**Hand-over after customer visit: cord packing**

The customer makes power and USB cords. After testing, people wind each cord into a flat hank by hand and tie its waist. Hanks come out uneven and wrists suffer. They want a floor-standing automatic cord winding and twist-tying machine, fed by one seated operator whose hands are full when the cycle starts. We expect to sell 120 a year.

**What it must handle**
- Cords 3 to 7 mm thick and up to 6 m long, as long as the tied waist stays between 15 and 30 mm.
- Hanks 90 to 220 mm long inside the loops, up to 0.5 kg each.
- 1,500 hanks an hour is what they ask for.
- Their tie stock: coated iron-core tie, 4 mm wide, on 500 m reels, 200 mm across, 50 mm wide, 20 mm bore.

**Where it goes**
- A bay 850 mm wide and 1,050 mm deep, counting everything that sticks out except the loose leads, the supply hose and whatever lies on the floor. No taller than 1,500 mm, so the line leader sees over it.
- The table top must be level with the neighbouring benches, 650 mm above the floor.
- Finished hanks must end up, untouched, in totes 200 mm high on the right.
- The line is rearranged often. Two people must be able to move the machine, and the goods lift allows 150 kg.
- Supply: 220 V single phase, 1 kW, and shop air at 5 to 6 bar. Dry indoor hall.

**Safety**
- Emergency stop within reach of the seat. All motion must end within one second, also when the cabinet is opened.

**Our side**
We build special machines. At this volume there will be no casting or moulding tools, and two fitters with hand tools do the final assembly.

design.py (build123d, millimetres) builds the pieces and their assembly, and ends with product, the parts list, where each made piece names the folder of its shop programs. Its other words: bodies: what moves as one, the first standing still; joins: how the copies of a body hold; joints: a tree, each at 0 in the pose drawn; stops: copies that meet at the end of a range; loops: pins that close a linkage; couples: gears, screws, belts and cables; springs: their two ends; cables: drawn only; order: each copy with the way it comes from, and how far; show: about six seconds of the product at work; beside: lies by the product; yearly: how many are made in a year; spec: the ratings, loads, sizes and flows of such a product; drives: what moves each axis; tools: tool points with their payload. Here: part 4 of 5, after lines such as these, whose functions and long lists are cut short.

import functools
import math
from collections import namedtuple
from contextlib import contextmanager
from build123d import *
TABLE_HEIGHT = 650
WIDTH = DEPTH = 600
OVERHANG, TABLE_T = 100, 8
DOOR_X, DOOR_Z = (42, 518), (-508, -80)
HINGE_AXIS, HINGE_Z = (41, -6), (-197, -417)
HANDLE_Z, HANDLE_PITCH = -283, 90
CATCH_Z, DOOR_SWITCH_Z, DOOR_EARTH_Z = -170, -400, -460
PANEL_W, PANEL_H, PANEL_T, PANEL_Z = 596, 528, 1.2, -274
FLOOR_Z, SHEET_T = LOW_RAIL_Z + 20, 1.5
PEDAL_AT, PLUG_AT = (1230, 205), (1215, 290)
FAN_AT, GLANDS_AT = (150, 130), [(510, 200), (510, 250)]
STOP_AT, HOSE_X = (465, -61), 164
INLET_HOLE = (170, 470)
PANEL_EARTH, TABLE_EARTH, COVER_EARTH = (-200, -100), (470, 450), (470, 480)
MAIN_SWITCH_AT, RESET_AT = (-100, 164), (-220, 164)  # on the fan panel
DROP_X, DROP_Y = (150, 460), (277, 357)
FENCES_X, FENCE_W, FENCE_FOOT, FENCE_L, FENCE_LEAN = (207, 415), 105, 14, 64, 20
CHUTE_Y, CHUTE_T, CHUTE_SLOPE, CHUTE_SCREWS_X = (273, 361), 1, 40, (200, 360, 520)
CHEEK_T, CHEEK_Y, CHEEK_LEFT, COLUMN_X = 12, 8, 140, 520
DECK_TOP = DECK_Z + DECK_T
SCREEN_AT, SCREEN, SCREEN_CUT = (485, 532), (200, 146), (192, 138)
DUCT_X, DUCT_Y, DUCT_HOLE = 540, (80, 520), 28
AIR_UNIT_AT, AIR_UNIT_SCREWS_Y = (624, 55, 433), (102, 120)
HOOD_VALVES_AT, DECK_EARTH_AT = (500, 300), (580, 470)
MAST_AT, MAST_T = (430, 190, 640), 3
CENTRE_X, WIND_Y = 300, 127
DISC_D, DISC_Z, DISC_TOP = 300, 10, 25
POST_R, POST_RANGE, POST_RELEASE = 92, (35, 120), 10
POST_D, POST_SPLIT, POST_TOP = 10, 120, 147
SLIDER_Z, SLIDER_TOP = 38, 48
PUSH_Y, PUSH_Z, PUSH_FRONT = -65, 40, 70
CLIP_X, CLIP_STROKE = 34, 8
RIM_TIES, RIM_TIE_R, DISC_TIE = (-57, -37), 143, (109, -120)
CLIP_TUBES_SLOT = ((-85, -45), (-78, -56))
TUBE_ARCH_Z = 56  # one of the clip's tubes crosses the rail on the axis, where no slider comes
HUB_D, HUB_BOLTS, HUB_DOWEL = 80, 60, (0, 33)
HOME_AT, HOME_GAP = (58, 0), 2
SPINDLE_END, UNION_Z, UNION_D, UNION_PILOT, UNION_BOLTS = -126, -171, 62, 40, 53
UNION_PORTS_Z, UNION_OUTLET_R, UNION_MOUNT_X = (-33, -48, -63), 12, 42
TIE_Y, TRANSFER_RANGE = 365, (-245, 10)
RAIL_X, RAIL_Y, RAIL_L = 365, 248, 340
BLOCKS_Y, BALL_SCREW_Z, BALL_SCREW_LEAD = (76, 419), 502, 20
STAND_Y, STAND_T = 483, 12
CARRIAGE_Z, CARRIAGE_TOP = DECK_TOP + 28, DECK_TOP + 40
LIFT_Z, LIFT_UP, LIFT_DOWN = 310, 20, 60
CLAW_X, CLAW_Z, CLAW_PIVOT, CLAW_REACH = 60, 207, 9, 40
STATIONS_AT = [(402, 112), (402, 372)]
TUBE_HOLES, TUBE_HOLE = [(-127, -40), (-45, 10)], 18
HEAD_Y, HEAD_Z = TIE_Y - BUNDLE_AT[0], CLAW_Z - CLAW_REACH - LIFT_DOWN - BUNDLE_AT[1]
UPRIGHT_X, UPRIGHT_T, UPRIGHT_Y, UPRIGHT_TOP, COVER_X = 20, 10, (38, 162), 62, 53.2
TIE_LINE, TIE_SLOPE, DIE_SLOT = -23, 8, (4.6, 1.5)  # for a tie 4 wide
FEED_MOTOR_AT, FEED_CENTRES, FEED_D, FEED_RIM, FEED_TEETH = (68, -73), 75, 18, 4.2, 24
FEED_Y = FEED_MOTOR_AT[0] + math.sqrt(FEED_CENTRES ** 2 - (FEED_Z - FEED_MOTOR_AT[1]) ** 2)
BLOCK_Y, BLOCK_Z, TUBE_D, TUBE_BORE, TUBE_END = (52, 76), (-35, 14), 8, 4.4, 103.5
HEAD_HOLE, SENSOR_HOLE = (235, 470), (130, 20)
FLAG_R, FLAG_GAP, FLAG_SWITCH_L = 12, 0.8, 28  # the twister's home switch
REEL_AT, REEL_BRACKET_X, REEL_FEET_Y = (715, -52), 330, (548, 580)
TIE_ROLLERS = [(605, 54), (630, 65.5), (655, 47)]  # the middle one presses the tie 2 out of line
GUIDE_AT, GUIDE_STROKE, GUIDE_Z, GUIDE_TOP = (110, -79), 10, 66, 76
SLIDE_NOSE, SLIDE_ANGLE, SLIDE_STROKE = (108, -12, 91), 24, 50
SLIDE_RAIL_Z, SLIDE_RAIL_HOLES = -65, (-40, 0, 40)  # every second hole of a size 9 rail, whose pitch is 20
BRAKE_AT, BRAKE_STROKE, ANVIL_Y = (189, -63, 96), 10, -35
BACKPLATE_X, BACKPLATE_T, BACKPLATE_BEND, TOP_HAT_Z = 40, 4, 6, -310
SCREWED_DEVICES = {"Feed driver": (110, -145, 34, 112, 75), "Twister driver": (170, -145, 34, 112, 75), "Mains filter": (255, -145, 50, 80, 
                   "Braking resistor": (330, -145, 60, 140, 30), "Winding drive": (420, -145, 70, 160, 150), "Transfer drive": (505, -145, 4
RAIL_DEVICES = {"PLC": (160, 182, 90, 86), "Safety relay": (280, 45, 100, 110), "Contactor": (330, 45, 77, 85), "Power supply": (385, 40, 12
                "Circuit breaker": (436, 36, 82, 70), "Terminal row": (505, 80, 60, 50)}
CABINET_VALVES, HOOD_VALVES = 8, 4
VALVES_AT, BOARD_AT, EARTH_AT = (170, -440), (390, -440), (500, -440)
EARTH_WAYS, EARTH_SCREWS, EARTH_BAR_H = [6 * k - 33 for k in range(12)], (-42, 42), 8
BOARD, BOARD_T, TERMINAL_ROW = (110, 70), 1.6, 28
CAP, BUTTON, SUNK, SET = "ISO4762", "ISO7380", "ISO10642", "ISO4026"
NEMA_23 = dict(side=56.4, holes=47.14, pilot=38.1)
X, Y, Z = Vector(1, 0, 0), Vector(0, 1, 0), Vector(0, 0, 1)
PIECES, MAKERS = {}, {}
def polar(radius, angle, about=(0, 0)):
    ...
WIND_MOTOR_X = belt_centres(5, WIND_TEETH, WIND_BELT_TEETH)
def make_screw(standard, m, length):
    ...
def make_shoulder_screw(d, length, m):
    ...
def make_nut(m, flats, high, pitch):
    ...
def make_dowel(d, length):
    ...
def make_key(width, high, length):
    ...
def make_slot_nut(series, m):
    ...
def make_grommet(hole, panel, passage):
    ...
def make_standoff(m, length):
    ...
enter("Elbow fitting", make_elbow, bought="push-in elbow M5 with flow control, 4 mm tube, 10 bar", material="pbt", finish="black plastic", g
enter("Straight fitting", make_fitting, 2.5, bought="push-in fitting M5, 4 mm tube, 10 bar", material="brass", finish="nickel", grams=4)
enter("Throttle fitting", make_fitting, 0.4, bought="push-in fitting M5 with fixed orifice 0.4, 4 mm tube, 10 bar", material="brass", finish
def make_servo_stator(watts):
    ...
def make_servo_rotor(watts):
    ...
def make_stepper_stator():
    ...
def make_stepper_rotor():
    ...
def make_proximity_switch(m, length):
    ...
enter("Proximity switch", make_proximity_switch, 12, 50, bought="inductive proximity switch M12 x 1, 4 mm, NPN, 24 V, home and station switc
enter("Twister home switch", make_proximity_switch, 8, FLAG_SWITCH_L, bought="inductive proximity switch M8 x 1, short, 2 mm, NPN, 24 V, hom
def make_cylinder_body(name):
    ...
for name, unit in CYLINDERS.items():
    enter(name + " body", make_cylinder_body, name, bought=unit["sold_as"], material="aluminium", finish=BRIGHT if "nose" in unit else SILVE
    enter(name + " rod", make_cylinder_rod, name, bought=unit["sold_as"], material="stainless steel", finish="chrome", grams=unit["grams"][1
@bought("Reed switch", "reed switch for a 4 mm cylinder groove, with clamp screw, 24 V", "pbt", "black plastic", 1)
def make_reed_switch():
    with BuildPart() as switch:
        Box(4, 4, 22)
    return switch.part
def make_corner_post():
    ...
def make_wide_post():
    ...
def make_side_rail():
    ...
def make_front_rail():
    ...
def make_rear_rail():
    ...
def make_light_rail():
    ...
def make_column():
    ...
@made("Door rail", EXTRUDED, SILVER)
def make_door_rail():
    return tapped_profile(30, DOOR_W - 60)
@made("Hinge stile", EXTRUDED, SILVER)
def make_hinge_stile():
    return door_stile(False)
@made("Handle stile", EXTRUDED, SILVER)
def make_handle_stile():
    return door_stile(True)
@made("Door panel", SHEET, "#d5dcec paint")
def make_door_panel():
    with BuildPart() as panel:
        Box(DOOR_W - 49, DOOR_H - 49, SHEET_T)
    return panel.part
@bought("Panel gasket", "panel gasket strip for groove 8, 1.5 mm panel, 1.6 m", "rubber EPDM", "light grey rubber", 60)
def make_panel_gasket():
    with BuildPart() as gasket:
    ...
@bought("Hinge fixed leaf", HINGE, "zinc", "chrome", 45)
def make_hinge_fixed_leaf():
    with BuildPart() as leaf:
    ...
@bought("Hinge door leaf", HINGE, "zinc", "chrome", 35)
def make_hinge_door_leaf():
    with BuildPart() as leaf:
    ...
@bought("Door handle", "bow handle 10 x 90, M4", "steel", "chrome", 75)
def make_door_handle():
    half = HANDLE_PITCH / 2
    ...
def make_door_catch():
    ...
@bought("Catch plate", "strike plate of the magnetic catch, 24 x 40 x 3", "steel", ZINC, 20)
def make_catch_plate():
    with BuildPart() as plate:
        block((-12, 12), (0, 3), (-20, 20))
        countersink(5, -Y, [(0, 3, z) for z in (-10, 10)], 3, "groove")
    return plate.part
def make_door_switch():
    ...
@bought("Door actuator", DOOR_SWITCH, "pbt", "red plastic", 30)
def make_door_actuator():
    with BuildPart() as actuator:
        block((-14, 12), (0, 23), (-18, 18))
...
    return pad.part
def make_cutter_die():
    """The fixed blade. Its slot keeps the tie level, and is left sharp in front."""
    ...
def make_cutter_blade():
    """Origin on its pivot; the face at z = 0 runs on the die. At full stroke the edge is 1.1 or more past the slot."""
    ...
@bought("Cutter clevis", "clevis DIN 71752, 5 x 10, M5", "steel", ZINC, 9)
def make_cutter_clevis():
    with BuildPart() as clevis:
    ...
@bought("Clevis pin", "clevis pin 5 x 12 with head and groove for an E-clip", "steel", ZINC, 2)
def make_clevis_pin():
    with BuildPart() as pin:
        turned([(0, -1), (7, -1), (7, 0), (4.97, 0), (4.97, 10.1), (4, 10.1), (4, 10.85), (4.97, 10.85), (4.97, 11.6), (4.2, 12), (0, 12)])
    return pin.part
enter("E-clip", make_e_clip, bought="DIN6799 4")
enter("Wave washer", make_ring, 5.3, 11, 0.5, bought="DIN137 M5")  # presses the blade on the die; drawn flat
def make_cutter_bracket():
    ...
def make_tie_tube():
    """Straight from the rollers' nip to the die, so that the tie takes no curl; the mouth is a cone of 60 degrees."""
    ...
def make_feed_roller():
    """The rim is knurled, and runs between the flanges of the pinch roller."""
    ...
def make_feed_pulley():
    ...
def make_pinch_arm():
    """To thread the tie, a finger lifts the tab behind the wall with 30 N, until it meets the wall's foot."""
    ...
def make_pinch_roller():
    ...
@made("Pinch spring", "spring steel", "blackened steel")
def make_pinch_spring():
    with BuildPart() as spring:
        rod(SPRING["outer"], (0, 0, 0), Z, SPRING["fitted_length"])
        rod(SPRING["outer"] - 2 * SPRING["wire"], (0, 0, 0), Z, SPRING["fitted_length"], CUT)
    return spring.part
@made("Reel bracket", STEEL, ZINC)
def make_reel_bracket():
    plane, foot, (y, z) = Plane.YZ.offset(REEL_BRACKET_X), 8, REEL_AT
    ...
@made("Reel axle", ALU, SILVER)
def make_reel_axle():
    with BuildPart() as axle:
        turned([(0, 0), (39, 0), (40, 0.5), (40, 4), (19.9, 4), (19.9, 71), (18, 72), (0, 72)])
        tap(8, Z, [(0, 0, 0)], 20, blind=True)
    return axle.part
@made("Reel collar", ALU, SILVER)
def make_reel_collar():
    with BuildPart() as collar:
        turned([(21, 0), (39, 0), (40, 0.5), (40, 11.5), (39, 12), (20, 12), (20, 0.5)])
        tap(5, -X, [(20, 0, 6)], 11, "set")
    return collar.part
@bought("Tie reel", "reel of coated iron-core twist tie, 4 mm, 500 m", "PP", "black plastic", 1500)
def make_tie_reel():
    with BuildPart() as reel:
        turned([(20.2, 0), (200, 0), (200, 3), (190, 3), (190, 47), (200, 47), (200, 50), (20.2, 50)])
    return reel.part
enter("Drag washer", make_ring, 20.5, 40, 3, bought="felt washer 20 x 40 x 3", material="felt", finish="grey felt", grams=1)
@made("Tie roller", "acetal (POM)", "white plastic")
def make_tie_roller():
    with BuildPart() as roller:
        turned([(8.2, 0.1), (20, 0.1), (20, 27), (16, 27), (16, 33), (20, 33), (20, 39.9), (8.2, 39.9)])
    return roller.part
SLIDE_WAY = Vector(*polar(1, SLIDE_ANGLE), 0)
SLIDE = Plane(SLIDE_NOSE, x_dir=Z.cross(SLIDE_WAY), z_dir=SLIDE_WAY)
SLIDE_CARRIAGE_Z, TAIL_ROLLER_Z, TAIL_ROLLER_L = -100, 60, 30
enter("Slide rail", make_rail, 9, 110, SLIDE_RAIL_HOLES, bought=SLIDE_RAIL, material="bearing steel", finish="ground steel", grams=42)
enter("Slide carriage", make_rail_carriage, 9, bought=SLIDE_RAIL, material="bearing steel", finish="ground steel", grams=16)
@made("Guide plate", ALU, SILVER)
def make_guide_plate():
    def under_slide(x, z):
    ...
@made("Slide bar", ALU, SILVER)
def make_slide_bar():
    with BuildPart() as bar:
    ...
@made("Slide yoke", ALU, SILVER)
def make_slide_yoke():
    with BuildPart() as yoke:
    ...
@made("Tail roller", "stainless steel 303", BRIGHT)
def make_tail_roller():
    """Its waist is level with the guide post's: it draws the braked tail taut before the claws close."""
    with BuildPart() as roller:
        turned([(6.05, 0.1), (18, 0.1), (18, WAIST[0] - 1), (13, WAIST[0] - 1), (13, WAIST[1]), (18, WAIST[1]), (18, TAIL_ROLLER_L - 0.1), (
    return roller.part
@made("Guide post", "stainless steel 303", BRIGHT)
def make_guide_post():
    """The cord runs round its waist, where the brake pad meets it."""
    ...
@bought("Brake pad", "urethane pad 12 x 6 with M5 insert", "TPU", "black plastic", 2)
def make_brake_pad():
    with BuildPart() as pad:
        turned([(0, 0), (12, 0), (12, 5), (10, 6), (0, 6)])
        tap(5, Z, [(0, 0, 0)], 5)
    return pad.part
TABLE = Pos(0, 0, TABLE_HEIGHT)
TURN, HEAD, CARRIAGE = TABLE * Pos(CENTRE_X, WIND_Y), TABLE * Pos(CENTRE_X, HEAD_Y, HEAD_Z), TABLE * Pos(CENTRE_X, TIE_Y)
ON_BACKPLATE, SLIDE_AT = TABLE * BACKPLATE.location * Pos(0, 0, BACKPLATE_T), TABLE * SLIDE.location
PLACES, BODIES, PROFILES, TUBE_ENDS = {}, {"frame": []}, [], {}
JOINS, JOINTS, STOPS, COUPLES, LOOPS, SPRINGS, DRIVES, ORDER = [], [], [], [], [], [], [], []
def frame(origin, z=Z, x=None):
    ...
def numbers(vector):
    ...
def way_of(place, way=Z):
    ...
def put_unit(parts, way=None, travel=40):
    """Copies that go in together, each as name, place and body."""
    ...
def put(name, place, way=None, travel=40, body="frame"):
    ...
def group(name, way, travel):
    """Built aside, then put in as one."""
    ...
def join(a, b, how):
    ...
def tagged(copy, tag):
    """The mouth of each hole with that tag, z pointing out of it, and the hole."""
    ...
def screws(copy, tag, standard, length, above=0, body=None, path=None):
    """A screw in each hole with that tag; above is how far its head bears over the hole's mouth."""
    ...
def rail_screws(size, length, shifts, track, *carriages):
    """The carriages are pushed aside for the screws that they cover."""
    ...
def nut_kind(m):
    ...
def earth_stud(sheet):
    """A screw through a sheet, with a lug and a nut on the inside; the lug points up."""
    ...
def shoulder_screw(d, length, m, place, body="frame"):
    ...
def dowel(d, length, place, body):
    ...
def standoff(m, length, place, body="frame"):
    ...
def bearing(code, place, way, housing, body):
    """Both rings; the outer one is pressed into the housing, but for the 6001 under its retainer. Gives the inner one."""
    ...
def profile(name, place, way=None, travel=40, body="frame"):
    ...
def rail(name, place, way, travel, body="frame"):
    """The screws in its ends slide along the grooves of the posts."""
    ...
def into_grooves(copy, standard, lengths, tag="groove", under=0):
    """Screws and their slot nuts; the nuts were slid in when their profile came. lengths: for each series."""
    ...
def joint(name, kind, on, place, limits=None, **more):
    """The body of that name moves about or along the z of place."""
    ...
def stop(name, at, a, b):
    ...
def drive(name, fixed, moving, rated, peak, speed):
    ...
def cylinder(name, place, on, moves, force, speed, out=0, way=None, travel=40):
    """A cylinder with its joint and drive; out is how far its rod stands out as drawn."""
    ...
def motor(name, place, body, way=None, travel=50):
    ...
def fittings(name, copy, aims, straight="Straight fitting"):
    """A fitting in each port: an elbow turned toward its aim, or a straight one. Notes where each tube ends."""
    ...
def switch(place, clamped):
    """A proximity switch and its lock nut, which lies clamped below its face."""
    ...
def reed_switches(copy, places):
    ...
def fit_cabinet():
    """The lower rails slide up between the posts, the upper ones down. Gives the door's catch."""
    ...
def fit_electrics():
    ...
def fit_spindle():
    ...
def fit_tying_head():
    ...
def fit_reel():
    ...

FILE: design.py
def fit_cord_guide():
    lifter, _ = cylinder("Guide cylinder", TABLE * Pos(*GUIDE_AT, GUIDE_Z - 6), "frame", "guide lift", 180, 100)
    fittings("guide", lifter, (X - Z, X))
    screws(plate := put("Guide plate", TABLE, Z, 20, "guide lift"), "lift", CAP, 10)
    body, _ = cylinder("Slide cylinder", SLIDE_AT, "guide lift", "side slide", 75, 300, way=Z)
    screws(plate, "slide", CAP, 10)
    fittings("slide", body, (-SLIDE_WAY, -SLIDE_WAY - Z * 0.6))
    reed_switches(body, [(10, 9, -16), (10, 9, -66)])
    track = put_unit([("Slide rail", SLIDE_AT * frame((0, 15, SLIDE_RAIL_Z), Y, Z), "guide lift"), ("Slide carriage", SLIDE_AT * frame((0, 15, SLIDE_CARRIAGE_Z), Y, Z), "side slide")], Z)
    rail_screws(9, 8, [SLIDE_STROKE], *track)
    put(nut_kind(5), SLIDE_AT * Pos(0, 0, 9.5), SLIDE_WAY, 20, "side slide")
    put("Slide yoke", SLIDE_AT, SLIDE_WAY, 20, "side slide")
    screws(bar := put("Slide bar", SLIDE_AT, Z, 20, "side slide"), "carriage", CAP, 8)
    screws(bar, "yoke", CAP, 10)
    tail = put("Tail roller", SLIDE_AT * frame((0, -15, TAIL_ROLLER_Z), Y), Z, 20, "tail roller")
    shoulder_screw(6, TAIL_ROLLER_L, 5, tail.place * Pos(0, 0, TAIL_ROLLER_L), "side slide")
    joint("tail roller", "hinge", "side slide", tail.place)
    body, _ = cylinder("Brake cylinder", TABLE * frame(BRAKE_AT, Y, -X), "guide lift", "cord brake", 130, 100, way=Z)
    screws(plate, "brake", CAP, 16)
    put("Brake pad", body.place * Pos(0, 0, 4), Y, 15, "cord brake")
    fittings("brake", body, (Z, Z))
    put("Guide post", TABLE * Pos(BRAKE_AT[0], ANVIL_Y, GUIDE_TOP), Y, 30, "guide lift")
    screws(plate, "anvil", CAP, 20)


def fit_table():
    """The table, with all that is screwed to it from below."""
    with group("table", Z, 430):
        table = put("Table", TABLE)
        for y in (40, DEPTH - 40):
            profile("Column", TABLE * Pos(WIDTH - 40, y), Z)
        screws(table, "column", SUNK, 25)
        put_unit([("Stop button " + part, TABLE * Pos(STOP_AT), "frame") for part in ("body", "head")], Z)
        put("Stop button contacts", TABLE * Pos(*STOP_AT, -TABLE_T), -Z)
        put("Table grommet", TABLE * Pos(HEAD_HOLE), Z, 20)
        screws(put("Earth lug", TABLE * frame((*TABLE_EARTH, -TABLE_T), -Z, -X), -Z), "stud", BUTTON, 8)
        fit_spindle()
        with group("tying head", Z, 40):
            fit_tying_head()
        screws(table, "head", SUNK, 20)
        for x in FENCES_X:
            screws(put("Hank fence", TABLE * Pos(x, DROP_Y[1]), Z), "table", BUTTON, 8)
        with group("cord guide", Z, 40):
            fit_cord_guide()
        screws(table, "guide", CAP, 16)
    into_grooves(table, SUNK, {40: 18})
    under_rail = [Z * -60, X * (WIDTH - DROP_X[0] + 20)]
    with group("chute", under_rail, 0):
        join(chute := put("Chute", TABLE), front := put("Chute front", TABLE, -Y), "weld")
    for wall in (chute, front):
        screws(wall, "table", BUTTON, 8, path=under_rail)
    for y, turn in ((60, 0), (DEPTH - 60, 180)):
        duct = put("Wire duct", TABLE * Pos(DUCT_X, y) * Rot(0, 0, turn), Y if y < 300 else -Y)
        into_grooves(duct, BUTTON, {40: 12})
        join(put("Duct cover", duct.place, Y if y < 300 else -Y, 20), duct, "snap")
    for y in DUCT_Y:
        put("Table grommet", TABLE * frame((DUCT_X, y, -TABLE_T), -Z), -Z, 20)


def fit_disc():
    """What turns with the disc is set with thread lock, but for the screws of the post cylinders and the posts' tips."""
    with group("disc", Z, 30):
        disc = put("Disc", TURN, body="turntable")
        sides = {"right": TURN, "left": TURN * Rot(0, 0, 180)}
        track = put_unit([("Post rail", TURN * Pos(0, 0, DISC_TOP), "turntable"), *[("Post carriage", side * Pos(POST_R, 0, DISC_TOP), f"{hand} post") for hand, side in sides.items()]], Z)
        rail_screws(12, 10, (14, -14), *track)
        for hand, side in sides.items():
            moves, setting, out = f"{hand} post", f"{hand} setting", way_of(side, X)
            with group(hand + " slider", Z, 30):
                slider = put("Post slider", side * Pos(POST_R, 0), body=moves)
                if hand == "right":
                    body, _ = cylinder("Clip cylinder", slider.place * Pos(CLIP_X, 0, SLIDER_TOP + 26), moves, "cord clip", 75, 100, way=Z)
                    screws(slider, "clip", CAP, 10)
                    put("Clip cap", body.place * Pos(0, 0, 1), Z, 15, "cord clip")
                    fittings("clip", body, (X, X))
                else:
                    screws(put("Balance weight", slider.place, Z, 20, moves), "slider", CAP, 20)
            screws(slider, "carriage", CAP, 10)
            put("Winding post", slider.place * Pos(0, 0, SLIDER_TOP), Z, 20, moves)
            put("Post tip", slider.place * Pos(0, 0, POST_SPLIT), Z, 20, moves)
            with group(hand + " cylinder", -out, 20):
                body, _ = cylinder("Post cylinder", side * frame((PUSH_FRONT, PUSH_Y, PUSH_Z), X), setting, moves, 75, 100, POST_RELEASE)
                put(nut_kind(5), side * frame((POST_R + PUSH_BLOCK[0][0], PUSH_Y, PUSH_Z), -X), out, 20, moves)
                fittings(moves, body, (None, None), "Throttle fitting")
            bar = put("Nut bar", side, -Z, 20, setting)
            near, far = screws(body, "mount", CAP, 45)
            JOINTS.insert(0, {"name": setting, "type": "slide", "on": "turntable", "moves": setting, "at": numbers(body.place.position), "axis": numbers(out), "range": list(SETTING), "holds_by": [bar.name, disc.name]})
            stop(setting, SETTING[0], near, disc)
            stop(setting, SETTING[1], far, disc)
        for name, (radius, angle) in [("Rim tie", (RIM_TIE_R + 0.3, angle)) for angle in RIM_TIES] + [("Disc tie", (DISC_TIE[0] - 5.7, DISC_TIE[1]))]:
            join(put(name, TURN * Rot(0, 0, angle) * Pos(radius, 0, DISC_TOP), "tied", body="turntable"), disc, "tie")
    pin = dowel(5, 20, TURN * frame((*HUB_DOWEL, DISC_TOP - 1), -Z), "turntable")
    join(pin, disc, "press")
    screws(disc, "spindle", CAP, 16)


def fit_carriage():
    """Gives its plate."""
    with group("carriage", Z, 40):
        plate = put("Carriage plate", CARRIAGE, body="transfer")
        put("Hanger web", CARRIAGE, -Z, 20, "transfer")
        screws(put("Hanger side", CARRIAGE, -Z, 20, "transfer"), "web", CAP, 16)
        screws(plate, "hanger", CAP, 25)
        for mouth, _ in tagged(plate, "tubes"):
            put("Carriage grommet", mouth, Z, 20, "transfer")
        lifter, _ = cylinder("Lift cylinder", CARRIAGE * frame((0, 0, LIFT_Z), -Z), "transfer", "lift", 150, 500, LIFT_UP, X)
        screws(lifter, "mount", CAP, 30)
        fittings("lift", lifter, (-X + Z, -X))
        reed_switches(lifter, [(0, 28, z) for z in LIFT_SWITCHES])
        with group("claws", -Z, 30):
            crossbar = put("Crossbar", CARRIAGE, body="lift")
            for hand, x, aims in (("left", -CLAW_X, (-X - Z * 0.1, -X + Z * 0.3)), ("right", CLAW_X, (-X - Z * 1.4, -X - Z))):
                pivots = {f"{hand} {end} claw": CARRIAGE * Pos(x, 0, CLAW_Z) * Rot(0, 0, turn) * Pos(0, CLAW_PIVOT) * Rot(90, 0, 0) for end, turn in (("rear", 0), ("front", 180))}
                with group(hand + " gripper", -Z, 20):
                    body, *jaws = put_unit([("Gripper body", CARRIAGE * Pos(x, 0, CLAW_Z), "lift"), *[(f"Gripper {name.split()[1]} jaw", place, name) for name, place in pivots.items()]])
                    for jaw, finger in zip(jaws, ("Claw finger", "Outer claw finger")[::1 if x > 0 else -1]):
                        put(finger, jaw.place, way_of(jaw.place, -Z), 30, jaw.body)
                        screws(jaw, "finger", CAP, 12)
                        joint(jaw.body, "hinge", "lift", jaw.place * frame((0, 0, 0), -X), (0, 90))
                    fittings(hand + " claws", body, aims)
                COUPLES.append({"follows": jaws[1].body, "drive": jaws[0].body, "ratio": 1, "between": [jaws[1].name, jaws[0].name]})
                drive(jaws[0].body, body, jaws[0], 1.1, 1.3, 900)
            screws(crossbar, "gripper", CAP, 16)
            screws(put("Loop guard", CARRIAGE, -Z, 20, "lift"), "crossbar", BUTTON, 8)
            standoff(3, 25, tagged(crossbar, "post")[0][0], "lift")
        screws(crossbar, "lift", SUNK, 16)
    screws(plate, "carriage", CAP, 12)
    return plate


def fit_deck():
    with group("deck", Z, 60):
        deck = put("Deck", TABLE)
        on_deck = TABLE * frame((RAIL_X, 0, DECK_TOP), Z, Y)
        track = put_unit([("Transfer rail", on_deck * Pos(RAIL_Y, 0), "frame"), ("Transfer carriage", on_deck * Pos(TIE_Y, 0), "transfer")], Z)
        rail_screws(15, 20, [-120], *track)
        for x, y in STATIONS_AT:  # they sense the carriage plate over the turntable and over the tying head
            switch(TABLE * Pos(x, y, CARRIAGE_Z - 1), CARRIAGE_Z - 1 - DECK_TOP)
        for y in DUCT_Y:
            put("Deck grommet", TABLE * Pos(DUCT_X, y, DECK_TOP), Z, 30)
        screws(put("Tube mast", TABLE, Z), "deck", BUTTON, 10)
        put("Mast grommet", TABLE * frame(MAST_AT, -X), -X, 20)
        plate = fit_carriage()
        screw_axis = TABLE * frame((RAIL_X, 0, BALL_SCREW_Z), Y)
        with group("ball screw", Z, 60):
            spinner, nut = put_unit([("Ball screw shaft", screw_axis, "ball screw"), ("Ball screw nut", screw_axis * Pos(0, 0, TIE_Y + 10), "transfer")])
            housing = put("Nut block", CARRIAGE, -Y, 340, "transfer")
            screws(nut, "block", CAP, 20)
            for y, turn, way, end in zip(BLOCKS_Y, (180, 0), (-Y, Y), TRANSFER_RANGE):
                with group(f"bearing block at {y}", way, 60):
                    stand = put("Bearing block", TABLE * Pos(RAIL_X, y, BALL_SCREW_Z) * Rot(0, 0, turn))
                    join(bearing("6001", stand.place * frame((0, 12, 0), Y), way, stand, "ball screw"), spinner, "press")  # seats k5
                    screws(put("Bearing retainer", stand.place, way), "block", BUTTON, 10)
                    stop("transfer", end, plate, put("Buffer", stand.place * frame((0, 0, BUFFER_Z - BALL_SCREW_Z), -Y), -way))
            put("Screw lock nut", screw_axis * Pos(0, 0, BLOCKS_Y[1] + 20), Y, 40, "ball screw")
            coupling = put("Screw coupling", screw_axis * Pos(0, 0, STAND_Y - 34), Y, 30, "ball screw")
        screws(housing, "plate", CAP, 55)
        with group("transfer motor", Y, 50):
            stand = put("Motor stand", TABLE * Pos(RAIL_X, STAND_Y + STAND_T, BALL_SCREW_Z))
            stator, rotor = motor("Transfer motor", stand.place * frame((0, 0, 0), -Y), "ball screw", Y)
            screws(stator, "flange", CAP, 16)
        screws(deck, "stands", CAP, 25)
        for shaft in (spinner, rotor):
            join(coupling, shaft, "clamp")  # its own clamp screws are not drawn
        joint("transfer", "slide", "frame", TABLE * frame((RAIL_X, TIE_Y, CARRIAGE_Z), Y), TRANSFER_RANGE)
        joint("ball screw", "hinge", "frame", screw_axis * Pos(0, 0, BLOCKS_Y[1]))
        COUPLES.append({"follows": "ball screw", "drive": "transfer", "ratio": -360 / BALL_SCREW_LEAD, "between": [spinner.name, nut.name], "unit": True})
        drive("transfer", stator, rotor, 180, 540, 1000)
        screws(put_unit([("Hood valve " + part, TABLE * frame((*HOOD_VALVES_AT, DECK_TOP), Z, Y), "frame") for part in ("manifold", "coils")], Z)[0], "foot", CAP, 16)
        screws(put("Earth lug", TABLE * Pos(*DECK_EARTH_AT, DECK_TOP), Z), "stud", BUTTON, 8)
    screws(deck, "column", CAP, 25)


def fit_hood():
    for name, y, way in (("Front cheek", CHEEK_Y, -Y), ("Rear cheek", DEPTH - CHEEK_Y - CHEEK_T, Y)):
        into_grooves(plate := put(name, TABLE * Pos(0, y), way), BUTTON, {40: 18})
        screws(plate, "deck", BUTTON, 20)
    screen = TABLE * frame((SCREEN_AT[0], CHEEK_Y, SCREEN_AT[1]), -Y)
    put_unit([("Screen case", screen, "frame"), ("Screen glass", screen, "frame")], -Y, 60)
    for x, y in SCREEN_CLAMPS:
        screws(put("Screen clamp", screen * Pos(x, y) * Rot(0, 0, 180 * (y < 0)), Z if y > 0 else Y, 25), "case", BUTTON, 8)
    with group("hood cover", X + Z, 40):
        earth_stud(cover := put("Hood cover", TABLE))
    screws(cover, "cheek", BUTTON, 10)
    air_unit = TABLE * Pos(AIR_UNIT_AT)
    screws(put_unit([*[("Air unit " + part, air_unit, "frame") for part in ("body", "knob", "bowl")], ("Air unit gauge", air_unit * frame((0, 0, 0), X), "frame")], X)[0], "deck", BUTTON, 12)
    put("Hose grommet", TABLE * frame((WIDTH + SHEET_T, *INLET_HOLE), X), X, 20)


def fit_panels():
    for side, origin, way, x in (("left", (0, DEPTH / 2), -X, -Y), ("rear", (WIDTH / 2, DEPTH), Y, -X)):
        with group(side + " panel", way, 40):
            earth_stud(panel := put("Side panel", TABLE * frame((*origin, PANEL_Z), way, x)))
        into_grooves(panel, BUTTON, {40: 12})
    with group("fan panel", X, 60):
        panel = put("Fan panel", TABLE * frame((WIDTH, DEPTH / 2, PANEL_Z), X))
        put("Fan", panel.place * Pos(FAN_AT), -X)
        screws(panel, "fan", BUTTON, 8)
        for at, front, behind in ((MAIN_SWITCH_AT, "Main switch knob", "Main switch contacts"), (RESET_AT, "Reset button head", "Reset button contacts")):
            put(front, panel.place * Pos(*at, PANEL_T), X, 20)
            put(behind, panel.place * Pos(at), -X, 20)
        earth_stud(panel)
    into_grooves(panel, BUTTON, {40: 12})


def fit_door(catch):
    with group("door", -Y, 60):
        middle = TABLE * frame((sum(DOOR_X) / 2, 15, sum(DOOR_Z) / 2), -Y)
        put("Door panel", middle, body="door")
        put("Panel gasket", middle, "wound", body="door")  # a strip pushed on round the panel's edge
        profile("Hinge stile", TABLE * Pos(DOOR_X[0] + 15, 15, DOOR_Z[0]), -X, 20, "door")
        stile = profile("Handle stile", TABLE * Pos(DOOR_X[1] - 15, 15, DOOR_Z[0]), X, 20, "door")
        for z, way in ((DOOR_Z[0] + 15, -Z), (DOOR_Z[1] - 15, Z)):
            rail("Door rail", TABLE * frame((DOOR_X[0] + 30, 15, z), X), way, 40, "door")
        put("Door handle", TABLE * Pos(DOOR_X[1] - 15, 0, HANDLE_Z), -Y, 20, "door")
        screws(stile, "handle", CAP, 30)
        into_grooves(strike := put("Catch plate", TABLE * Pos(DOOR_X[1] - 15, 30, CATCH_Z), Y, 20, "door"), SUNK, {30: 10})
        into_grooves(put("Door actuator", TABLE * Pos(DOOR_X[1] - 15, 30, DOOR_SWITCH_Z), Y, 30, "door"), CAP, {30: 16})
        washer = put("Earth washer", TABLE * frame((DOOR_X[0] + 15, 30, DOOR_EARTH_Z), Y, X), Y, 20, "door")
        into_grooves(put("Earth lug", washer.place * Pos(0, 0, 4), Y, 20, "door"), BUTTON, {30: 12}, "stud", 4)
    for z in HINGE_Z:
        leaves = put_unit([("Hinge fixed leaf", TABLE * Pos(*HINGE_AXIS, z), "frame"), ("Hinge door leaf", TABLE * Pos(*HINGE_AXIS, z), "door")], -Y)
        for leaf in leaves:
            into_grooves(leaf, SUNK, {40: 16, 30: 14})
    joint("door", "hinge", "frame", leaves[0].place * Rot(180, 0, 0), (0, 180), holds_by=[catch.name, strike.name])
    stop("door", 0, strike, catch)
    stop("door", 180, *leaves)


# ---------------------------------------------------------------- cables and tubes, from the table top

CABLES = []
BLUE, WRAP, DARK, PALE, ORANGE, EARTH = "#1e9be0 plastic", "#74b6e6 plastic", "black rubber", "grey plastic", "orange plastic", "#8fb82a plastic"
FLOOR = 4 - TABLE_HEIGHT
FACE = BACKPLATE_X + BACKPLATE_T


def cable(d, finish, *route):
    """The route holds corners, lists of points that the cable flows through, and the name of the body that those after it move with."""
    points, body = [], "frame"
    for item in route:
        if isinstance(item, str):
            body = item
        else:
            points += [(body, Vector(p) + Z * TABLE_HEIGHT, isinstance(item, list)) for p in (item if isinstance(item, list) else [item])]
    ways = [(b[1] - a[1]).normalized() for a, b in zip(points, points[1:])]
    through = [(*points[0][:2], ways[0])]
    for (body, at, flows), before, after in zip(points[1:], ways, ways[1:]):
        back = 3.2 * d * math.tan(math.radians(before.get_angle(after)) / 2)
        through += [(body, at, (before + after).normalized())] if flows or back < 0.5 else [(body, at - before * back, before), (body, at + after * back, after)]
    through.append((*points[-1][:2], ways[-1]))
    CABLES.append({"d": d, "finish": finish, "through": [[body, numbers(at), numbers(way)] for body, at, way in through]})


def terminal(name, across, up, reach=0):
    """A terminal or plug of a device on the backplate, and the corner in front of it."""
    if name in RAIL_DEVICES:
        y, _, high, deep = RAIL_DEVICES[name]
        at, lane = (FACE + 0.7 * deep, y + across, TOP_HAT_Z + 0.4 * high * up), 180
    elif name in SCREWED_DEVICES:
        y, z, _, high, deep = SCREWED_DEVICES[name]
        at, lane = (FACE + deep + 9, y + across, z + (high / 2 - 12) * up), 265 if deep > 100 else 180
    elif name == "Earth bar":
        at, lane = (FACE + EARTH_BAR_H, EARTH_AT[0] + EARTH_WAYS[across], EARTH_AT[1]), 140
    else:
        at, lane = (FACE + 10 + BOARD_T, BOARD_AT[0] + across, BOARD_AT[1] + TERMINAL_ROW * up), 180
    return at, (lane + reach, *at[1:])


def link(d, finish, a, b):
    lane = max(a[1][0], b[1][0])
    under = [(lane, CHUTE_Y[1] + 25, -240)] if lane > 200 and min(a[0][1], b[0][1]) < CHUTE_Y[1] and max(a[0][2], b[0][2]) > -190 and max(a[0][1], b[0][1]) > CHUTE_Y[1] + 25 else []
    cable(d, finish, a[0], (lane, *a[0][1:]), *under, (lane, *b[0][1:]), b[0])


def into(end):
    return end[::-1]


def down_duct(duct, place, end):
    """From over the deck down one of the ducts, across under the table on its own side of the chute, and to a terminal."""
    x, y = polar(8.5, 60 * place, (DUCT_X, DUCT_Y[duct]))
    lane, z, drop = (222, 540)[duct] + 8 * (place % 3), -45 - 16 * (place // 3), 262 + 5 * place
    low = [(drop, lane, -200)] if end[0][2] < -250 else []
    return (x, y, DECK_TOP + 35 + 7 * place), (x, y, z), (x, lane, z), (drop, lane, z), *low, (drop, *end[0][1:]), end[0]


def down_head(place, z):
    x, y = polar(8.5, 360 / 7 * place, HEAD_HOLE)
    return (x, y, 22), (x, y, z)


def cabinet_valve(k, port, reach):
    at = (FACE + 60, VALVES_AT[0] + valve_places(CABINET_VALVES)[k], VALVES_AT[1] - 9 + 18 * port)
    return at, (reach - 8 * port, *at[1:])


def hood_valve(k, port):
    at = (HOOD_VALVES_AT[0] - 9 + 18 * port, HOOD_VALVES_AT[1] + valve_places(HOOD_VALVES)[k], DECK_TOP + 60)
    return at, (*at[:2], 620 + 8 * port)


def to_carriage(hole, place):
    """Through the mast, and in a free loop down through a hole in the carriage plate."""
    x, y = polar(4.5, 60 * place, (CENTRE_X + TUBE_HOLES[hole][0], TIE_Y + TUBE_HOLES[hole][1]))
    eye = polar(6, 45 * (6 + place // 3 if hole else place % 6), MAST_AT[1:])
    return (MAST_AT[0] + 45, *eye), [(MAST_AT[0] - 15, *eye)], "transfer", [(x + 40, y - 40, eye[1] - 15), (x, y, 540)], (x, y, 490), (x, y, CARRIAGE_Z - 14)


def up_spindle(k):
    """From an outlet of the union to the slot in the disc."""
    end = TUBE_ENDS["union"][k][0]
    x, y = polar(4.5, 30 + 60 * k, (CENTRE_X, WIND_Y))
    return "turntable", end, (*end[:2], end[2] + 10), (x, y, SPINDLE_END - 5), (x, y, 12)


def on_disc(*points):
    return [(CENTRE_X + x, WIND_Y + y, z) for x, y, z in points]


def lay_tubes():
    # Air, 5 bar: hose, filter regulator, dump valve and hood island, cabinet island.
    cable(8, BLUE, [(624, 17, 433), (630, -8, 428), (685, -30, 375), (765, -30, 305), (800, -30, 222), (790, -30, 135), (745, -30, 52), (718, -30, -52), (728, -30, -165),
                    (780, -25, -262), (890, 10, -400), (1020, 100, -550), (1127, 198, FLOOR)])
    cable(8, BLUE, (624, 93, 433), (624, 125, 433), (645, INLET_HOLE[0], INLET_HOLE[1]), (570, *INLET_HOLE), (486, INLET_HOLE[0], 447), (486, 228, 447))
    cable(8, BLUE, (486, 372, 447), (486, 420, 447), (510, 470, 500), (540, 527, 500), (540, 527, -90), (540, 527, -426), (150, 330, -426), (90, 315, -426), (FACE + 11, 315, -426), (FACE + 11, 282, -426))
    for port in (0, 1):
        # Lift and claws
        cable(4, BLUE, *hood_valve(1, port), *to_carriage(1, 3 * port), (250 + 8 * port, 388, 440), *[(250, 404.5, TUBE_ENDS["lift"][0][1][2] + 20)] * (not port), *into(TUBE_ENDS["lift"][port]))
        shift = 6 * port
        cable(4, BLUE, *hood_valve(2, port), *to_carriage(0, 2 + port), [(158 - shift, 338, 400)], "lift", [(152 - shift, 385, 345), (156 - shift, 402, 290 - shift), (168 - shift, 366, 256 - 2 * shift)],
              into(TUBE_ENDS["left claws"][port]))
        cable(4, BLUE, *hood_valve(3, port), *to_carriage(0, 5 + port), [(180 - shift, 308, 380)], "lift", [(194 - shift, 296, 280 - shift), (240, 296, 226 - shift), (299, 312, 212 - shift)],
              into(TUBE_ENDS["right claws"][port]))
        # Posts and cord clip: to the rotary union, and from it up the spindle
        for k, side, level in ((0, 1, port), (1, -1, port), (2, 1 - 2 * port, 2)):
            y, z = WIND_Y - side * (78 - 8 * level), UNION_Z + UNION_PORTS_Z[level]
            cable(4, BLUE, *cabinet_valve(k, port, 150), (CENTRE_X, y, z - 90), (CENTRE_X, y, z), (CENTRE_X, WIND_Y - 37 * side, z))
        for hand, side in (("right", 1), ("left", -1)):
            end = TUBE_ENDS[hand + " post"][port][0]
            x, z = CENTRE_X + side * (8 * port - 4), end[2]
            cable(4, BLUE, *up_spindle((3 + 2 * port + 3 * (side < 0)) % 6), (x, WIND_Y - side * (z - 11), z), (x - 25 * side, WIND_Y - 36 * side, z), (x - 65 * side, WIND_Y - 36 * side, z),
                  hand + " setting", (x - 65 * side, end[1], z), end)
        hole, end, rim = polar(2.5, 210 - 180 * port, CLIP_TUBES_SLOT[0]), TUBE_ENDS["clip"][port], DISC_D / 2 + 2
        over_disc = [(0, 22, 36), (0, 22, TUBE_ARCH_Z), (0, -26, TUBE_ARCH_Z), (-45, -31, 38), (*hole, 37)] if port else [(0, -22, 36), (-45, -26, 42), (*hole, 42)]
        cable(4, BLUE, *up_spindle(4 - 3 * port), *on_disc(*over_disc, (*hole, DISC_Z - 2), (*polar(DISC_TIE[0] + 2 - 4 * port, DISC_TIE[1]), DISC_Z - 2)),
              on_disc((*polar(rim - 8 - 4 * port, -95), DISC_Z - 2), (*polar(rim + 2, -84), DISC_Z - 2), *[(*polar(rim, angle), DISC_Z + 7 - 4 * port) for angle in (-75, -66, RIM_TIES[0], -47, RIM_TIES[1])]),
              "right post", on_disc((*polar(rim + 4, -22 + 4 * port), 24), (174, 34 * port - 28, 46 + 4 * port)), into(end))
        # Jaw and cutter
        cable(4, DARK, *cabinet_valve(6, port, 215), *into(down_head(port, -330)), (256, 486 + 12 * port, 88), *into(TUBE_ENDS["jaw"][port]))
        cable(4, DARK, *cabinet_valve(7, port, 195), *into(down_head(4 + port, -330)), (256, 455 + 7 * port, 80), (256, 455 + 7 * port, TUBE_ENDS["cutter"][port][0][2]), TUBE_ENDS["cutter"][port][0])
        # Cord guide: into the spiral wrap, and out of it
        for k in (3, 4, 5):
            x, y = polar(4.6, 60 * (2 * k + port), (215, 250))
            cable(4, BLUE, *cabinet_valve(k, port, 170), (x, y, -370), (x, y, -320))
        cable(4, BLUE, *TUBE_ENDS["guide"][port], (152 - 6 * port, -108, -38))
        cable(4, BLUE, "guide lift", TUBE_ENDS["brake"][port][0], (*TUBE_ENDS["brake"][port][0][:2], 128), (180, -78 - 4 * port, 130))
    cable(4, BLUE, "guide lift", TUBE_ENDS["slide"][0] + [(52, -76, 93), (32, -96, 88)])
    cable(4, BLUE, "guide lift", TUBE_ENDS["slide"][1][0], (3, -82, 76), (10, -104, 45))
    cable(13, WRAP, (215, 250, -320), (215, 250, -28), (HOSE_X, 150, -28), (HOSE_X, 60, -28), (HOSE_X, -20, -28), [(161, -72, -30), (138, -106, -46), (95, -118, -54), (50, -120, -34), (21, -117, 7)],
          "guide lift", [(12, -110, 52), (27, -99, 85), (65, -89, 107), (126, -82, 123), (180, -80, 130)])

    # The twist tie: off the top of the reel, through the three rollers and the wall's eye to the feed rollers, and on to the die
    (first, middle, last), nip = TIE_ROLLERS, (CENTRE_X, HEAD_Y + FEED_Y, HEAD_Z + TIE_LINE)
    cable(1, DARK, (CENTRE_X, *polar(95.5, 90 - TIE_SLOPE, REEL_AT)), [(CENTRE_X, y, z + side * 8.5) for (y, z), side in ((last, 1), (middle, -1), (first, 1))],
          (CENTRE_X, HEAD_Y + UPRIGHT_Y[1], HEAD_Z + TIE_EYE_Z), nip, (CENTRE_X, HEAD_Y + BLOCK_Y[0] - 6, nip[2]))

def lay_wires():
    (mains_x, mains_y), (lead_x, lead_y) = GLANDS_AT
    switch_y, reset_y, controls_z = DEPTH / 2 + MAIN_SWITCH_AT[0], DEPTH / 2 + RESET_AT[0], PANEL_Z + MAIN_SWITCH_AT[1]
    cable(8, DARK, (563, switch_y, controls_z - 22.5), (563, switch_y, -380), (mains_x, mains_y, -440), (mains_x, mains_y, -560),
          [(545, 165, FLOOR + 18), (600, 112, FLOOR), (665, 92, FLOOR), (742, 150, FLOOR), (770, 238, FLOOR), (824, 338, FLOOR), (942, 384, FLOOR), (1035, 390, FLOOR), (1118, 330, FLOOR)],
          (PLUG_AT[0] - 27, PLUG_AT[1], FLOOR + 6))
    cable(7, DARK, (582, switch_y + 12, controls_z - 22.5), (582, switch_y + 12, -410), (545, 290, -450), (230, 400, -400), *into(terminal("Circuit breaker", 0, -1)))
    cable(5, PALE, *terminal("PLC", 67, -1), (230, 270, -470), (lead_x, lead_y, -470), (lead_x, lead_y, -560),
          [(535, 190, FLOOR + 20), (590, 135, FLOOR + 6), (650, 155, FLOOR - 2), (761, 301, FLOOR + 6), (870, 430, FLOOR - 2), (962, 378, FLOOR + 6), (1024, 264, FLOOR - 2), (1130, 212, FLOOR + 6)],
          (PEDAL_AT[0] - 50, PEDAL_AT[1], FLOOR + 10))
    for d, finish, a, b in (
            (6, DARK, ("Circuit breaker", 0, 1), ("Mains filter", 0, -1)), (6, DARK, ("Mains filter", 0, 1, 12), ("Contactor", 9, 1)), (6, DARK, ("Mains filter", 0, 0.4), ("Power supply", 9, 1)),
            (6, DARK, ("Contactor", -9, -1, 60), ("Winding drive", 0, -0.75)), (6, DARK, ("Contactor", 9, -1, 110), ("Transfer drive", 0, -0.75)), (6, PALE, ("Braking resistor", 0, -1), ("Winding drive", 0, -0.5, 10)),
            (5, PALE, ("Power supply", 9, -1), ("Terminal row", -27, -1)), (4, PALE, ("Terminal row", -27, 1, 22), ("PLC", 58, 1)), (4, PALE, ("Terminal row", -18, 1, 38), ("PLC", 67, 1)),
            (6, PALE, ("Terminal row", -9, 1, 30), ("Safety relay", 18, 1)), (5, PALE, ("Safety relay", 18, -1), ("Contactor", 0, -1)), (4, PALE, ("Safety relay", -18, 1, 16), ("PLC", 76, 1)),
            (4, PALE, ("Safety relay", 9, 1, 45), ("Winding drive", 0, 0.7, 20)), (4, PALE, ("Safety relay", 13, 1, 55), ("Transfer drive", 0, -0.4, 35)),
            (4, PALE, ("Safety relay", -9, 1), ("Feed driver", 0, -1)), (4, PALE, ("Safety relay", 0, 1, 8), ("Twister driver", 0, -1)),
            (4, PALE, ("Safety relay", 9, -1, 8), ("Valve board", 32, 1)), (7, PALE, ("PLC", 40, -1, 16), ("Valve board", -15, 1)),
            (5, PALE, ("PLC", -67, 1), ("Winding drive", 0, 0.4, 30)), (5, PALE, ("PLC", 22, 1), ("Transfer drive", 0, -0.2, 45)), (4, PALE, ("PLC", 40, 1), ("Feed driver", 0, 1)), (4, PALE, ("PLC", 49, 1, 10), ("Twister driver", 0, 1)),
            (3, EARTH, ("Earth bar", 0, 0), ("Mains filter", 0, -0.4, 25)), (3, EARTH, ("Earth bar", 1, 0), ("Power supply", -9, 1, 14)),
            (3, EARTH, ("Earth bar", 2, 0), ("Winding drive", 0, -1, -25)), (3, EARTH, ("Earth bar", 3, 0), ("Transfer drive", 0, -1, -12))):
        link(d, finish, terminal(*a), terminal(*b))
    cable(6, PALE, *terminal("Valve board", -25, -1), (180, 260, -396), (150, 200, -396), (FACE + 56, 200, -396))

    # Motors
    motor_x = CENTRE_X + WIND_MOTOR_X
    for d, finish, y, z, x, up in ((7, ORANGE, 52, -226, 320, -0.25), (6, DARK, 48, -249, 305, 1)):
        end = terminal("Winding drive", 0, up)[0]
        cable(d, finish, (motor_x, WIND_Y + y, z), (motor_x, WIND_Y + 115, z), (x, WIND_Y + 115, z), (x, 390, z), (x, *end[1:]), end)
    for d, finish, y, z, place, up in ((7, ORANGE, 543, 544, 3, 1), (6, DARK, 566, 540, 5, 0.5)):
        cable(d, finish, (RAIL_X, y, z), (RAIL_X, y - 6, z + 40), *down_duct(1, place, terminal("Transfer drive", 0, up)))
    side, feed = NEMA_23["side"] / 2, (HEAD_Y + FEED_MOTOR_AT[0], HEAD_Z + FEED_MOTOR_AT[1])
    behind = (250, 395, -255)  # under the chute
    cable(6, DARK, [(CENTRE_X + UPRIGHT_X - 56, feed[0] + 12, feed[1] + 18), (246, 446, 48)], *down_head(6, -240), behind, *into(terminal("Feed driver", 0, 0.4, 20)))
    cable(6, DARK, (CENTRE_X - side, HEAD_Y + 220, HEAD_Z), (240, HEAD_Y + 220, HEAD_Z), *down_head(2, -240), behind, *into(terminal("Twister driver", 0, 0.4, 28)))

    # Sensors, screen, stop button, reset button, door switch and fan
    sensor, flag = (HEAD_Y + SENSOR_HOLE[0], HEAD_Z + SENSOR_HOLE[1]), (HEAD_Y + FLAG_Y + 5, HEAD_Z)
    cable(2.5, PALE, (CENTRE_X + FLAG_R + FLAG_GAP + FLAG_SWITCH_L, *flag), (350, *flag), (350, *sensor), (245, *sensor), *down_head(3, -230), *into(terminal("PLC", 31, 1, 50)))
    cable(4, PALE, *on_disc((*HOME_AT, HOME_Z - 50), (*HOME_AT, -275)), *into(terminal("PLC", 13, 1, 50)))
    for (x, y), place in zip(STATIONS_AT, (0, 1)):
        ends = down_duct(0, place, terminal("PLC", -4 - 9 * place, 1))
        z = 402 - 12 * place  # a slot of the duct
        cable(4, PALE, (x, y, 413), (x, y, z - 6), (480, 78, z), (ends[0][0], 78, z), (*ends[0][:2], z - 40), *ends[1:])
    for z, place in zip([LIFT_Z - z for z in LIFT_SWITCHES], (1, 4)):
        cable(2.5, DARK, *into(down_duct(0, 2, terminal("PLC", -22 - 3 * place, 1))), (505, 135, 600), *to_carriage(0, place), (190, 312, 438), (CENTRE_X, 316, z + 22), (CENTRE_X, 316, z), (CENTRE_X, 335, z))
    for z in (-16, -66):
        at = SLIDE.from_local_coords((12, 9, z))
        cable(2.5, DARK, "guide lift", tuple(at), tuple(at + SLIDE.x_dir * 12), tuple(at + SLIDE.x_dir * 12 + Z * 22), (70, -70, 122), (65, -89, 107))
    cable(5, DARK, (215, 250, -320), (215, 250, -345), (200, 150, -370), *into(terminal("PLC", -40, -1)))
    cable(6, PALE, (511, 46, 489), (511, 70, 489), *down_duct(0, 4, terminal("PLC", -49, 1)))
    cable(6, PALE, (456, 300, 492), (456, 300, 530), (470, 150, 530), *down_duct(0, 3, terminal("Valve board", 30, -1)))
    cable(5, PALE, (STOP_AT[0], STOP_AT[1] + 14, -28), (STOP_AT[0], 130, -28), (STOP_AT[0], 222, -28), (235, 222, -28), (235, 262, -350), terminal("Safety relay", -18, -1)[0])
    cable(4, PALE, (WIDTH - 40, reset_y, controls_z), (544, reset_y, controls_z), (544, reset_y, -430), (245, 230, -430), (245, 280, -350), terminal("Safety relay", 0, -1)[0])
    cable(4, PALE, (530, 46.5, DOOR_SWITCH_Z - 18), (530, 46.5, -455), (480, 150, -455), (215, 150, -455), (215, 271, -350), terminal("Safety relay", -9, -1)[0])
    cable(3, DARK, (585, 450, -184), (585, 450, -210), (500, 545, -250), (200, 545, -250), *into(terminal("Terminal row", 18, 1)))

    # Earth
    along_panel, z = DEPTH / 2 - PANEL_EARTH[0], PANEL_Z + PANEL_EARTH[1] + 18
    for way, route in enumerate((((582, switch_y - 12, controls_z - 22.5), (582, switch_y - 12, -420), (540, 280, -465), (200, 470, -465)),
                                 ((WIDTH - 2.5, DEPTH - along_panel, z), (WIDTH - 2.5, DEPTH - along_panel, z + 30), (550, 140, z + 30), (330, 240, z + 30), (200, 480, z - 40)),
                                 ((TABLE_EARTH[0], TABLE_EARTH[1] + 18, -10.5), (TABLE_EARTH[0], 500, -10.5), (440, 530, -80), (330, 530, -260)),
                                 ((along_panel, DEPTH - 2.5, z), (along_panel, DEPTH - 2.5, z + 30), (450, 555, z + 30), (205, 555, z + 30)),
                                 ((2.5, along_panel, z), (2.5, along_panel, z + 30), (20, 556, -380), (100, 556, -380))), 4):
        cable(3, EARTH, *route, *into(terminal("Earth bar", way, 0)))
    cable(3, EARTH, (WIDTH - 2.5, COVER_EARTH[0], COVER_EARTH[1] + 18), (WIDTH - 2.5, COVER_EARTH[0], 540), *down_duct(1, 2, terminal("Earth bar", 9, 0)))
    cable(3, EARTH, (DECK_EARTH_AT[0], DECK_EARTH_AT[1] + 18, DECK_TOP + 2.5), (DECK_EARTH_AT[0], 510, DECK_TOP + 2.5), *down_duct(1, 0, terminal("Earth bar", 10, 0)))
    cable(3, EARTH, *terminal("Earth bar", 11, 0), (150, 480, -490), (150, 70, -490), [(110, 55, -470)], "door", [(80, 42, -494)], (57, 36.5, -492), (57, 36.5, DOOR_EARTH_Z - 18))


def assemble():
    """All the work, in its order; then the threads of the pieces are listed."""
    catch = fit_cabinet()
    for work in (fit_electrics, fit_table, fit_disc, fit_deck, fit_hood, fit_panels, fit_reel, lay_tubes, lay_wires):
        work()
    fit_door(catch)
    put("Pedal", Pos(PEDAL_AT) * Rot(0, 0, 90), Z)
    put("Mains plug", Pos(PLUG_AT), Z)
    for name in PLACES:
        threads = [{"male": f["male"], "d": f["d"], "pitch": f["pitch"], "from": numbers(f["at"]), "to": numbers(f["at"] + f["way"] * f["depth"])} for f in shape_of(name).features if "male" in f]
        if threads and not PIECES[name].get("bought", "").startswith(("ISO", "DIN")):
            PIECES[name]["threads"] = threads


def shape_of(name):
    make, sizes = MAKERS[name]
    return make(*sizes)


if __name__ == "__main__":
    assemble()
    assembly = Compound(children=[
        *[at * make_corner_post() for at in PLACES["Corner post"]],  # Corner post
        *[at * make_light_rail() for at in PLACES["Light rail"]],  # Light rail
        *[at * make_screw("ISO7380", 8, 20) for at in PLACES["Button screw M8x20"]],  # Button screw M8x20
        *[at * make_side_rail() for at in PLACES["Side rail"]],  # Side rail
        *[at * make_wide_post() for at in PLACES["Wide post"]],  # Wide post
        *[at * make_castor_plate() for at in PLACES["Castor plate"]],  # Castor plate
        *[at * make_slot_nut(30, 6) for at in PLACES["Slot nut 30 M6"]],  # Slot nut 30 M6
        *[at * make_slot_nut(40, 6) for at in PLACES["Slot nut 40 M6"]],  # Slot nut 40 M6
        *[at * make_screw("ISO10642", 6, 18) for at in PLACES["Countersunk screw M6x18"]],  # Countersunk screw M6x18
        *[at * make_screw("ISO10642", 6, 20) for at in PLACES["Countersunk screw M6x20"]],  # Countersunk screw M6x20
        *[at * make_castor_fork() for at in PLACES["Castor fork"]],  # Castor fork
        *[at * make_castor_wheel() for at in PLACES["Castor wheel"]],  # Castor wheel
        *[at * make_nut(12, 18, 10.8, 1.75) for at in PLACES["Nut M12"]],  # Nut M12
        *[at * make_floor_plate() for at in PLACES["Floor plate"]],  # Floor plate
        *[at * make_slot_nut(40, 5) for at in PLACES["Slot nut 40 M5"]],  # Slot nut 40 M5
        *[at * make_screw("ISO7380", 5, 12) for at in PLACES["Button screw M5x12"]],  # Button screw M5x12
        *[at * make_cable_gland() for at in PLACES["Cable gland"]],  # Cable gland
        *[at * make_nut(16, 20, 5, 1.5) for at in PLACES["Gland nut"]],  # Gland nut
        *[at * make_front_rail() for at in PLACES["Front rail"]],  # Front rail
        *[at * shape_of("Cable sleeve") for at in PLACES["Cable sleeve"]],  # Cable sleeve
        *[at * make_rear_rail() for at in PLACES["Rear rail"]],  # Rear rail
        *[at * make_door_catch() for at in PLACES["Door catch"]],  # Door catch
        *[at * make_screw("ISO7380", 5, 16) for at in PLACES["Button screw M5x16"]],  # Button screw M5x16
        *[at * make_door_switch() for at in PLACES["Door switch"]],  # Door switch
        *[at * make_slot_nut(40, 4) for at in PLACES["Slot nut 40 M4"]],  # Slot nut 40 M4
        *[at * make_screw("ISO4762", 4, 16) for at in PLACES["Cap screw M4x16"]],  # Cap screw M4x16
        *[at * make_backplate() for at in PLACES["Backplate"]],  # Backplate
        *[at * make_screwed_device("Feed driver") for at in PLACES["Feed driver"]],  # Feed driver
        *[at * make_screw("ISO7380", 4, 8) for at in PLACES["Button screw M4x8"]],  # Button screw M4x8
        *[at * make_screwed_device("Twister driver") for at in PLACES["Twister driver"]],  # Twister driver
        *[at * make_screwed_device("Mains filter") for at in PLACES["Mains filter"]],  # Mains filter
        *[at * make_screwed_device("Braking resistor") for at in PLACES["Braking resistor"]],  # Braking resistor
        *[at * make_screwed_device("Winding drive") for at in PLACES["Winding drive"]],  # Winding drive
        *[at * make_screwed_device("Transfer drive") for at in PLACES["Transfer drive"]],  # Transfer drive
        *[at * make_top_hat_rail() for at in PLACES["Top-hat rail"]],  # Top-hat rail
        *[at * make_screw("ISO7380", 4, 6) for at in PLACES["Button screw M4x6"]],  # Button screw M4x6
        *[at * make_rail_device("PLC") for at in PLACES["PLC"]],  # PLC
        *[at * make_rail_device("Safety relay") for at in PLACES["Safety relay"]],  # Safety relay
        *[at * make_rail_device("Contactor") for at in PLACES["Contactor"]],  # Contactor
        *[at * make_rail_device("Power supply") for at in PLACES["Power supply"]],  # Power supply
        *[at * make_rail_device("Circuit breaker") for at in PLACES["Circuit breaker"]],  # Circuit breaker
        *[at * make_rail_device("Terminal row") for at in PLACES["Terminal row"]],  # Terminal row
        *[at * make_valve_manifold(8) for at in PLACES["Cabinet valve manifold"]],  # Cabinet valve manifold
        *[at * make_valve_coils(8) for at in PLACES["Cabinet valve coils"]],  # Cabinet valve coils
        *[at * make_screw("ISO4762", 4, 12) for at in PLACES["Cap screw M4x12"]],  # Cap screw M4x12
        *[at * make_standoff(3, 10) for at in PLACES["Standoff M3x10"]],  # Standoff M3x10
        *[at * make_valve_board() for at in PLACES["Valve board"]],  # Valve board
        *[at * make_screw("ISO7380", 3, 6) for at in PLACES["Button screw M3x6"]],  # Button screw M3x6
        *[at * make_earth_bar() for at in PLACES["Earth bar"]],  # Earth bar
        *[at * make_screw("ISO7380", 4, 12) for at in PLACES["Button screw M4x12"]],  # Button screw M4x12
        *[at * make_screw("ISO7380", 5, 14) for at in PLACES["Button screw M5x14"]],  # Button screw M5x14
        *[at * make_table() for at in PLACES["Table"]],  # Table
        *[at * make_column() for at in PLACES["Column"]],  # Column
        *[at * make_screw("ISO10642", 8, 25) for at in PLACES["Countersunk screw M8x25"]],  # Countersunk screw M8x25
        *[at * make_stop_button_body() for at in PLACES["Stop button body"]],  # Stop button body
        *[at * make_stop_button_head() for at in PLACES["Stop button head"]],  # Stop button head
        *[at * make_stop_button_contacts() for at in PLACES["Stop button contacts"]],  # Stop button contacts
        *[at * make_grommet(28, 8, 25) for at in PLACES["Table grommet"]],  # Table grommet
        *[at * make_earth_lug() for at in PLACES["Earth lug"]],  # Earth lug
        *[at * make_spindle_housing() for at in PLACES["Spindle housing"]],  # Spindle housing
        *[at * make_screw("ISO4762", 6, 20) for at in PLACES["Cap screw M6x20"]],  # Cap screw M6x20
        *[at * shape_of("Bearing 6206 inner ring") for at in PLACES["Bearing 6206 inner ring"]],  # Bearing 6206 inner ring
        *[at * shape_of("Bearing 6206 outer ring") for at in PLACES["Bearing 6206 outer ring"]],  # Bearing 6206 outer ring
        *[at * make_spindle() for at in PLACES["Spindle"]],  # Spindle
        *[at * make_spindle_sleeve() for at in PLACES["Spindle sleeve"]],  # Spindle sleeve
        *[at * make_key(8, 7, 25) for at in PLACES["Key 8x7x25"]],  # Key 8x7x25
        *[at * make_spindle_pulley() for at in PLACES["Spindle pulley"]],  # Spindle pulley
        *[at * make_screw("ISO4762", 6, 10) for at in PLACES["Cap screw M6x10"]],  # Cap screw M6x10
        *[at * make_spindle_nut() for at in PLACES["Spindle nut"]],  # Spindle nut
        *[at * make_union_carrier() for at in PLACES["Union carrier"]],  # Union carrier
        *[at * make_motor_pillar() for at in PLACES["Motor pillar"]],  # Motor pillar
        *[at * make_motor_plate() for at in PLACES["Motor plate"]],  # Motor plate
        *[at * make_servo_stator(750) for at in PLACES["Winding motor stator"]],  # Winding motor stator
        *[at * make_servo_rotor(750) for at in PLACES["Winding motor rotor"]],  # Winding motor rotor
        *[at * make_screw("ISO4762", 5, 16) for at in PLACES["Cap screw M5x16"]],  # Cap screw M5x16
        *[at * make_key(6, 6, 20) for at in PLACES["Key 6x6x20"]],  # Key 6x6x20
        *[at * make_motor_pulley() for at in PLACES["Motor pulley"]],  # Motor pulley
        *[at * make_screw("ISO4026", 5, 6) for at in PLACES["Set screw M5x6"]],  # Set screw M5x6
        *[at * make_screw("ISO4762", 8, 25) for at in PLACES["Cap screw M8x25"]],  # Cap screw M8x25
        *[at * shape_of("Winding belt") for at in PLACES["Winding belt"]],  # Winding belt
        *[at * make_torque_arm() for at in PLACES["Torque arm"]],  # Torque arm
        *[at * make_standoff(5, 35) for at in PLACES["Standoff M5x35"]],  # Standoff M5x35
        *[at * make_union_mount() for at in PLACES["Union mount"]],  # Union mount
        *[at * make_proximity_switch(12, 50) for at in PLACES["Proximity switch"]],  # Proximity switch
        *[at * make_nut(12, 17, 4, 1) for at in PLACES["Switch nut"]],  # Switch nut
        *[at * make_union_stator() for at in PLACES["Union stator"]],  # Union stator
        *[at * make_union_rotor() for at in PLACES["Union rotor"]],  # Union rotor
        *[at * shape_of("Straight fitting") for at in PLACES["Straight fitting"]],  # Straight fitting
        *[at * make_screw("ISO4762", 5, 12) for at in PLACES["Cap screw M5x12"]],  # Cap screw M5x12
        *[at * make_head_upright() for at in PLACES["Head upright"]],  # Head upright
        *[at * make_stepper_stator() for at in PLACES["Feed motor stator"]],  # Feed motor stator
        *[at * make_stepper_rotor() for at in PLACES["Feed motor rotor"]],  # Feed motor rotor
        *[at * shape_of("Washer M4") for at in PLACES["Washer M4"]],  # Washer M4
        *[at * shape_of("Bearing F688 inner ring") for at in PLACES["Bearing F688 inner ring"]],  # Bearing F688 inner ring
        *[at * shape_of("Bearing F688 outer ring") for at in PLACES["Bearing F688 outer ring"]],  # Bearing F688 outer ring
        *[at * make_feed_roller() for at in PLACES["Feed roller"]],  # Feed roller
        *[at * make_feed_pulley() for at in PLACES["Feed pulley"]],  # Feed pulley
        *[at * make_screw("ISO4026", 4, 4) for at in PLACES["Set screw M4x4"]],  # Set screw M4x4
        *[at * shape_of("Feed belt") for at in PLACES["Feed belt"]],  # Feed belt
        *[at * make_pinch_arm() for at in PLACES["Pinch arm"]],  # Pinch arm
        *[at * make_pinch_roller() for at in PLACES["Pinch roller"]],  # Pinch roller
        *[at * make_shoulder_screw(6, 12, 5) for at in PLACES["Shoulder screw 6x12"]],  # Shoulder screw 6x12
        *[at * make_dowel(5, 20) for at in PLACES["Dowel 5x20"]],  # Dowel 5x20
        *[at * make_dowel(4, 35) for at in PLACES["Dowel 4x35"]],  # Dowel 4x35
        *[at * make_jaw_spacer() for at in PLACES["Jaw spacer"]],  # Jaw spacer
        *[at * make_fixed_jaw() for at in PLACES["Fixed jaw"]],  # Fixed jaw
        *[at * make_screw("ISO4762", 4, 35) for at in PLACES["Cap screw M4x35"]],  # Cap screw M4x35
        *[at * make_jaw_sleeve() for at in PLACES["Jaw sleeve"]],  # Jaw sleeve
        *[at * make_wrap_jaw() for at in PLACES["Wrap jaw"]],  # Wrap jaw
        *[at * make_shoulder_screw(8, 25, 6) for at in PLACES["Shoulder screw 8x25"]],  # Shoulder screw 8x25
        *[at * make_twister_block() for at in PLACES["Twister block"]],  # Twister block
        *[at * make_cutter_die() for at in PLACES["Cutter die"]],  # Cutter die
        *[at * make_screw("ISO4762", 3, 10) for at in PLACES["Cap screw M3x10"]],  # Cap screw M3x10
        *[at * make_cutter_blade() for at in PLACES["Cutter blade"]],  # Cutter blade
        *[at * shape_of("Wave washer") for at in PLACES["Wave washer"]],  # Wave washer
        *[at * make_shoulder_screw(5, 10, 4) for at in PLACES["Shoulder screw 5x10"]],  # Shoulder screw 5x10
        *[at * make_twister_shaft() for at in PLACES["Twister shaft"]],  # Twister shaft
        *[at * make_twister_collar() for at in PLACES["Twister collar"]],  # Twister collar
        *[at * make_screw("ISO4026", 4, 8) for at in PLACES["Set screw M4x8"]],  # Set screw M4x8
        *[at * make_twister_hook() for at in PLACES["Twister hook"]],  # Twister hook
        *[at * make_tie_tube() for at in PLACES["Tie tube"]],  # Tie tube
        *[at * make_cutter_bracket() for at in PLACES["Cutter bracket"]],  # Cutter bracket
        *[at * make_cylinder_body("Cutter cylinder") for at in PLACES["Cutter cylinder body"]],  # Cutter cylinder body
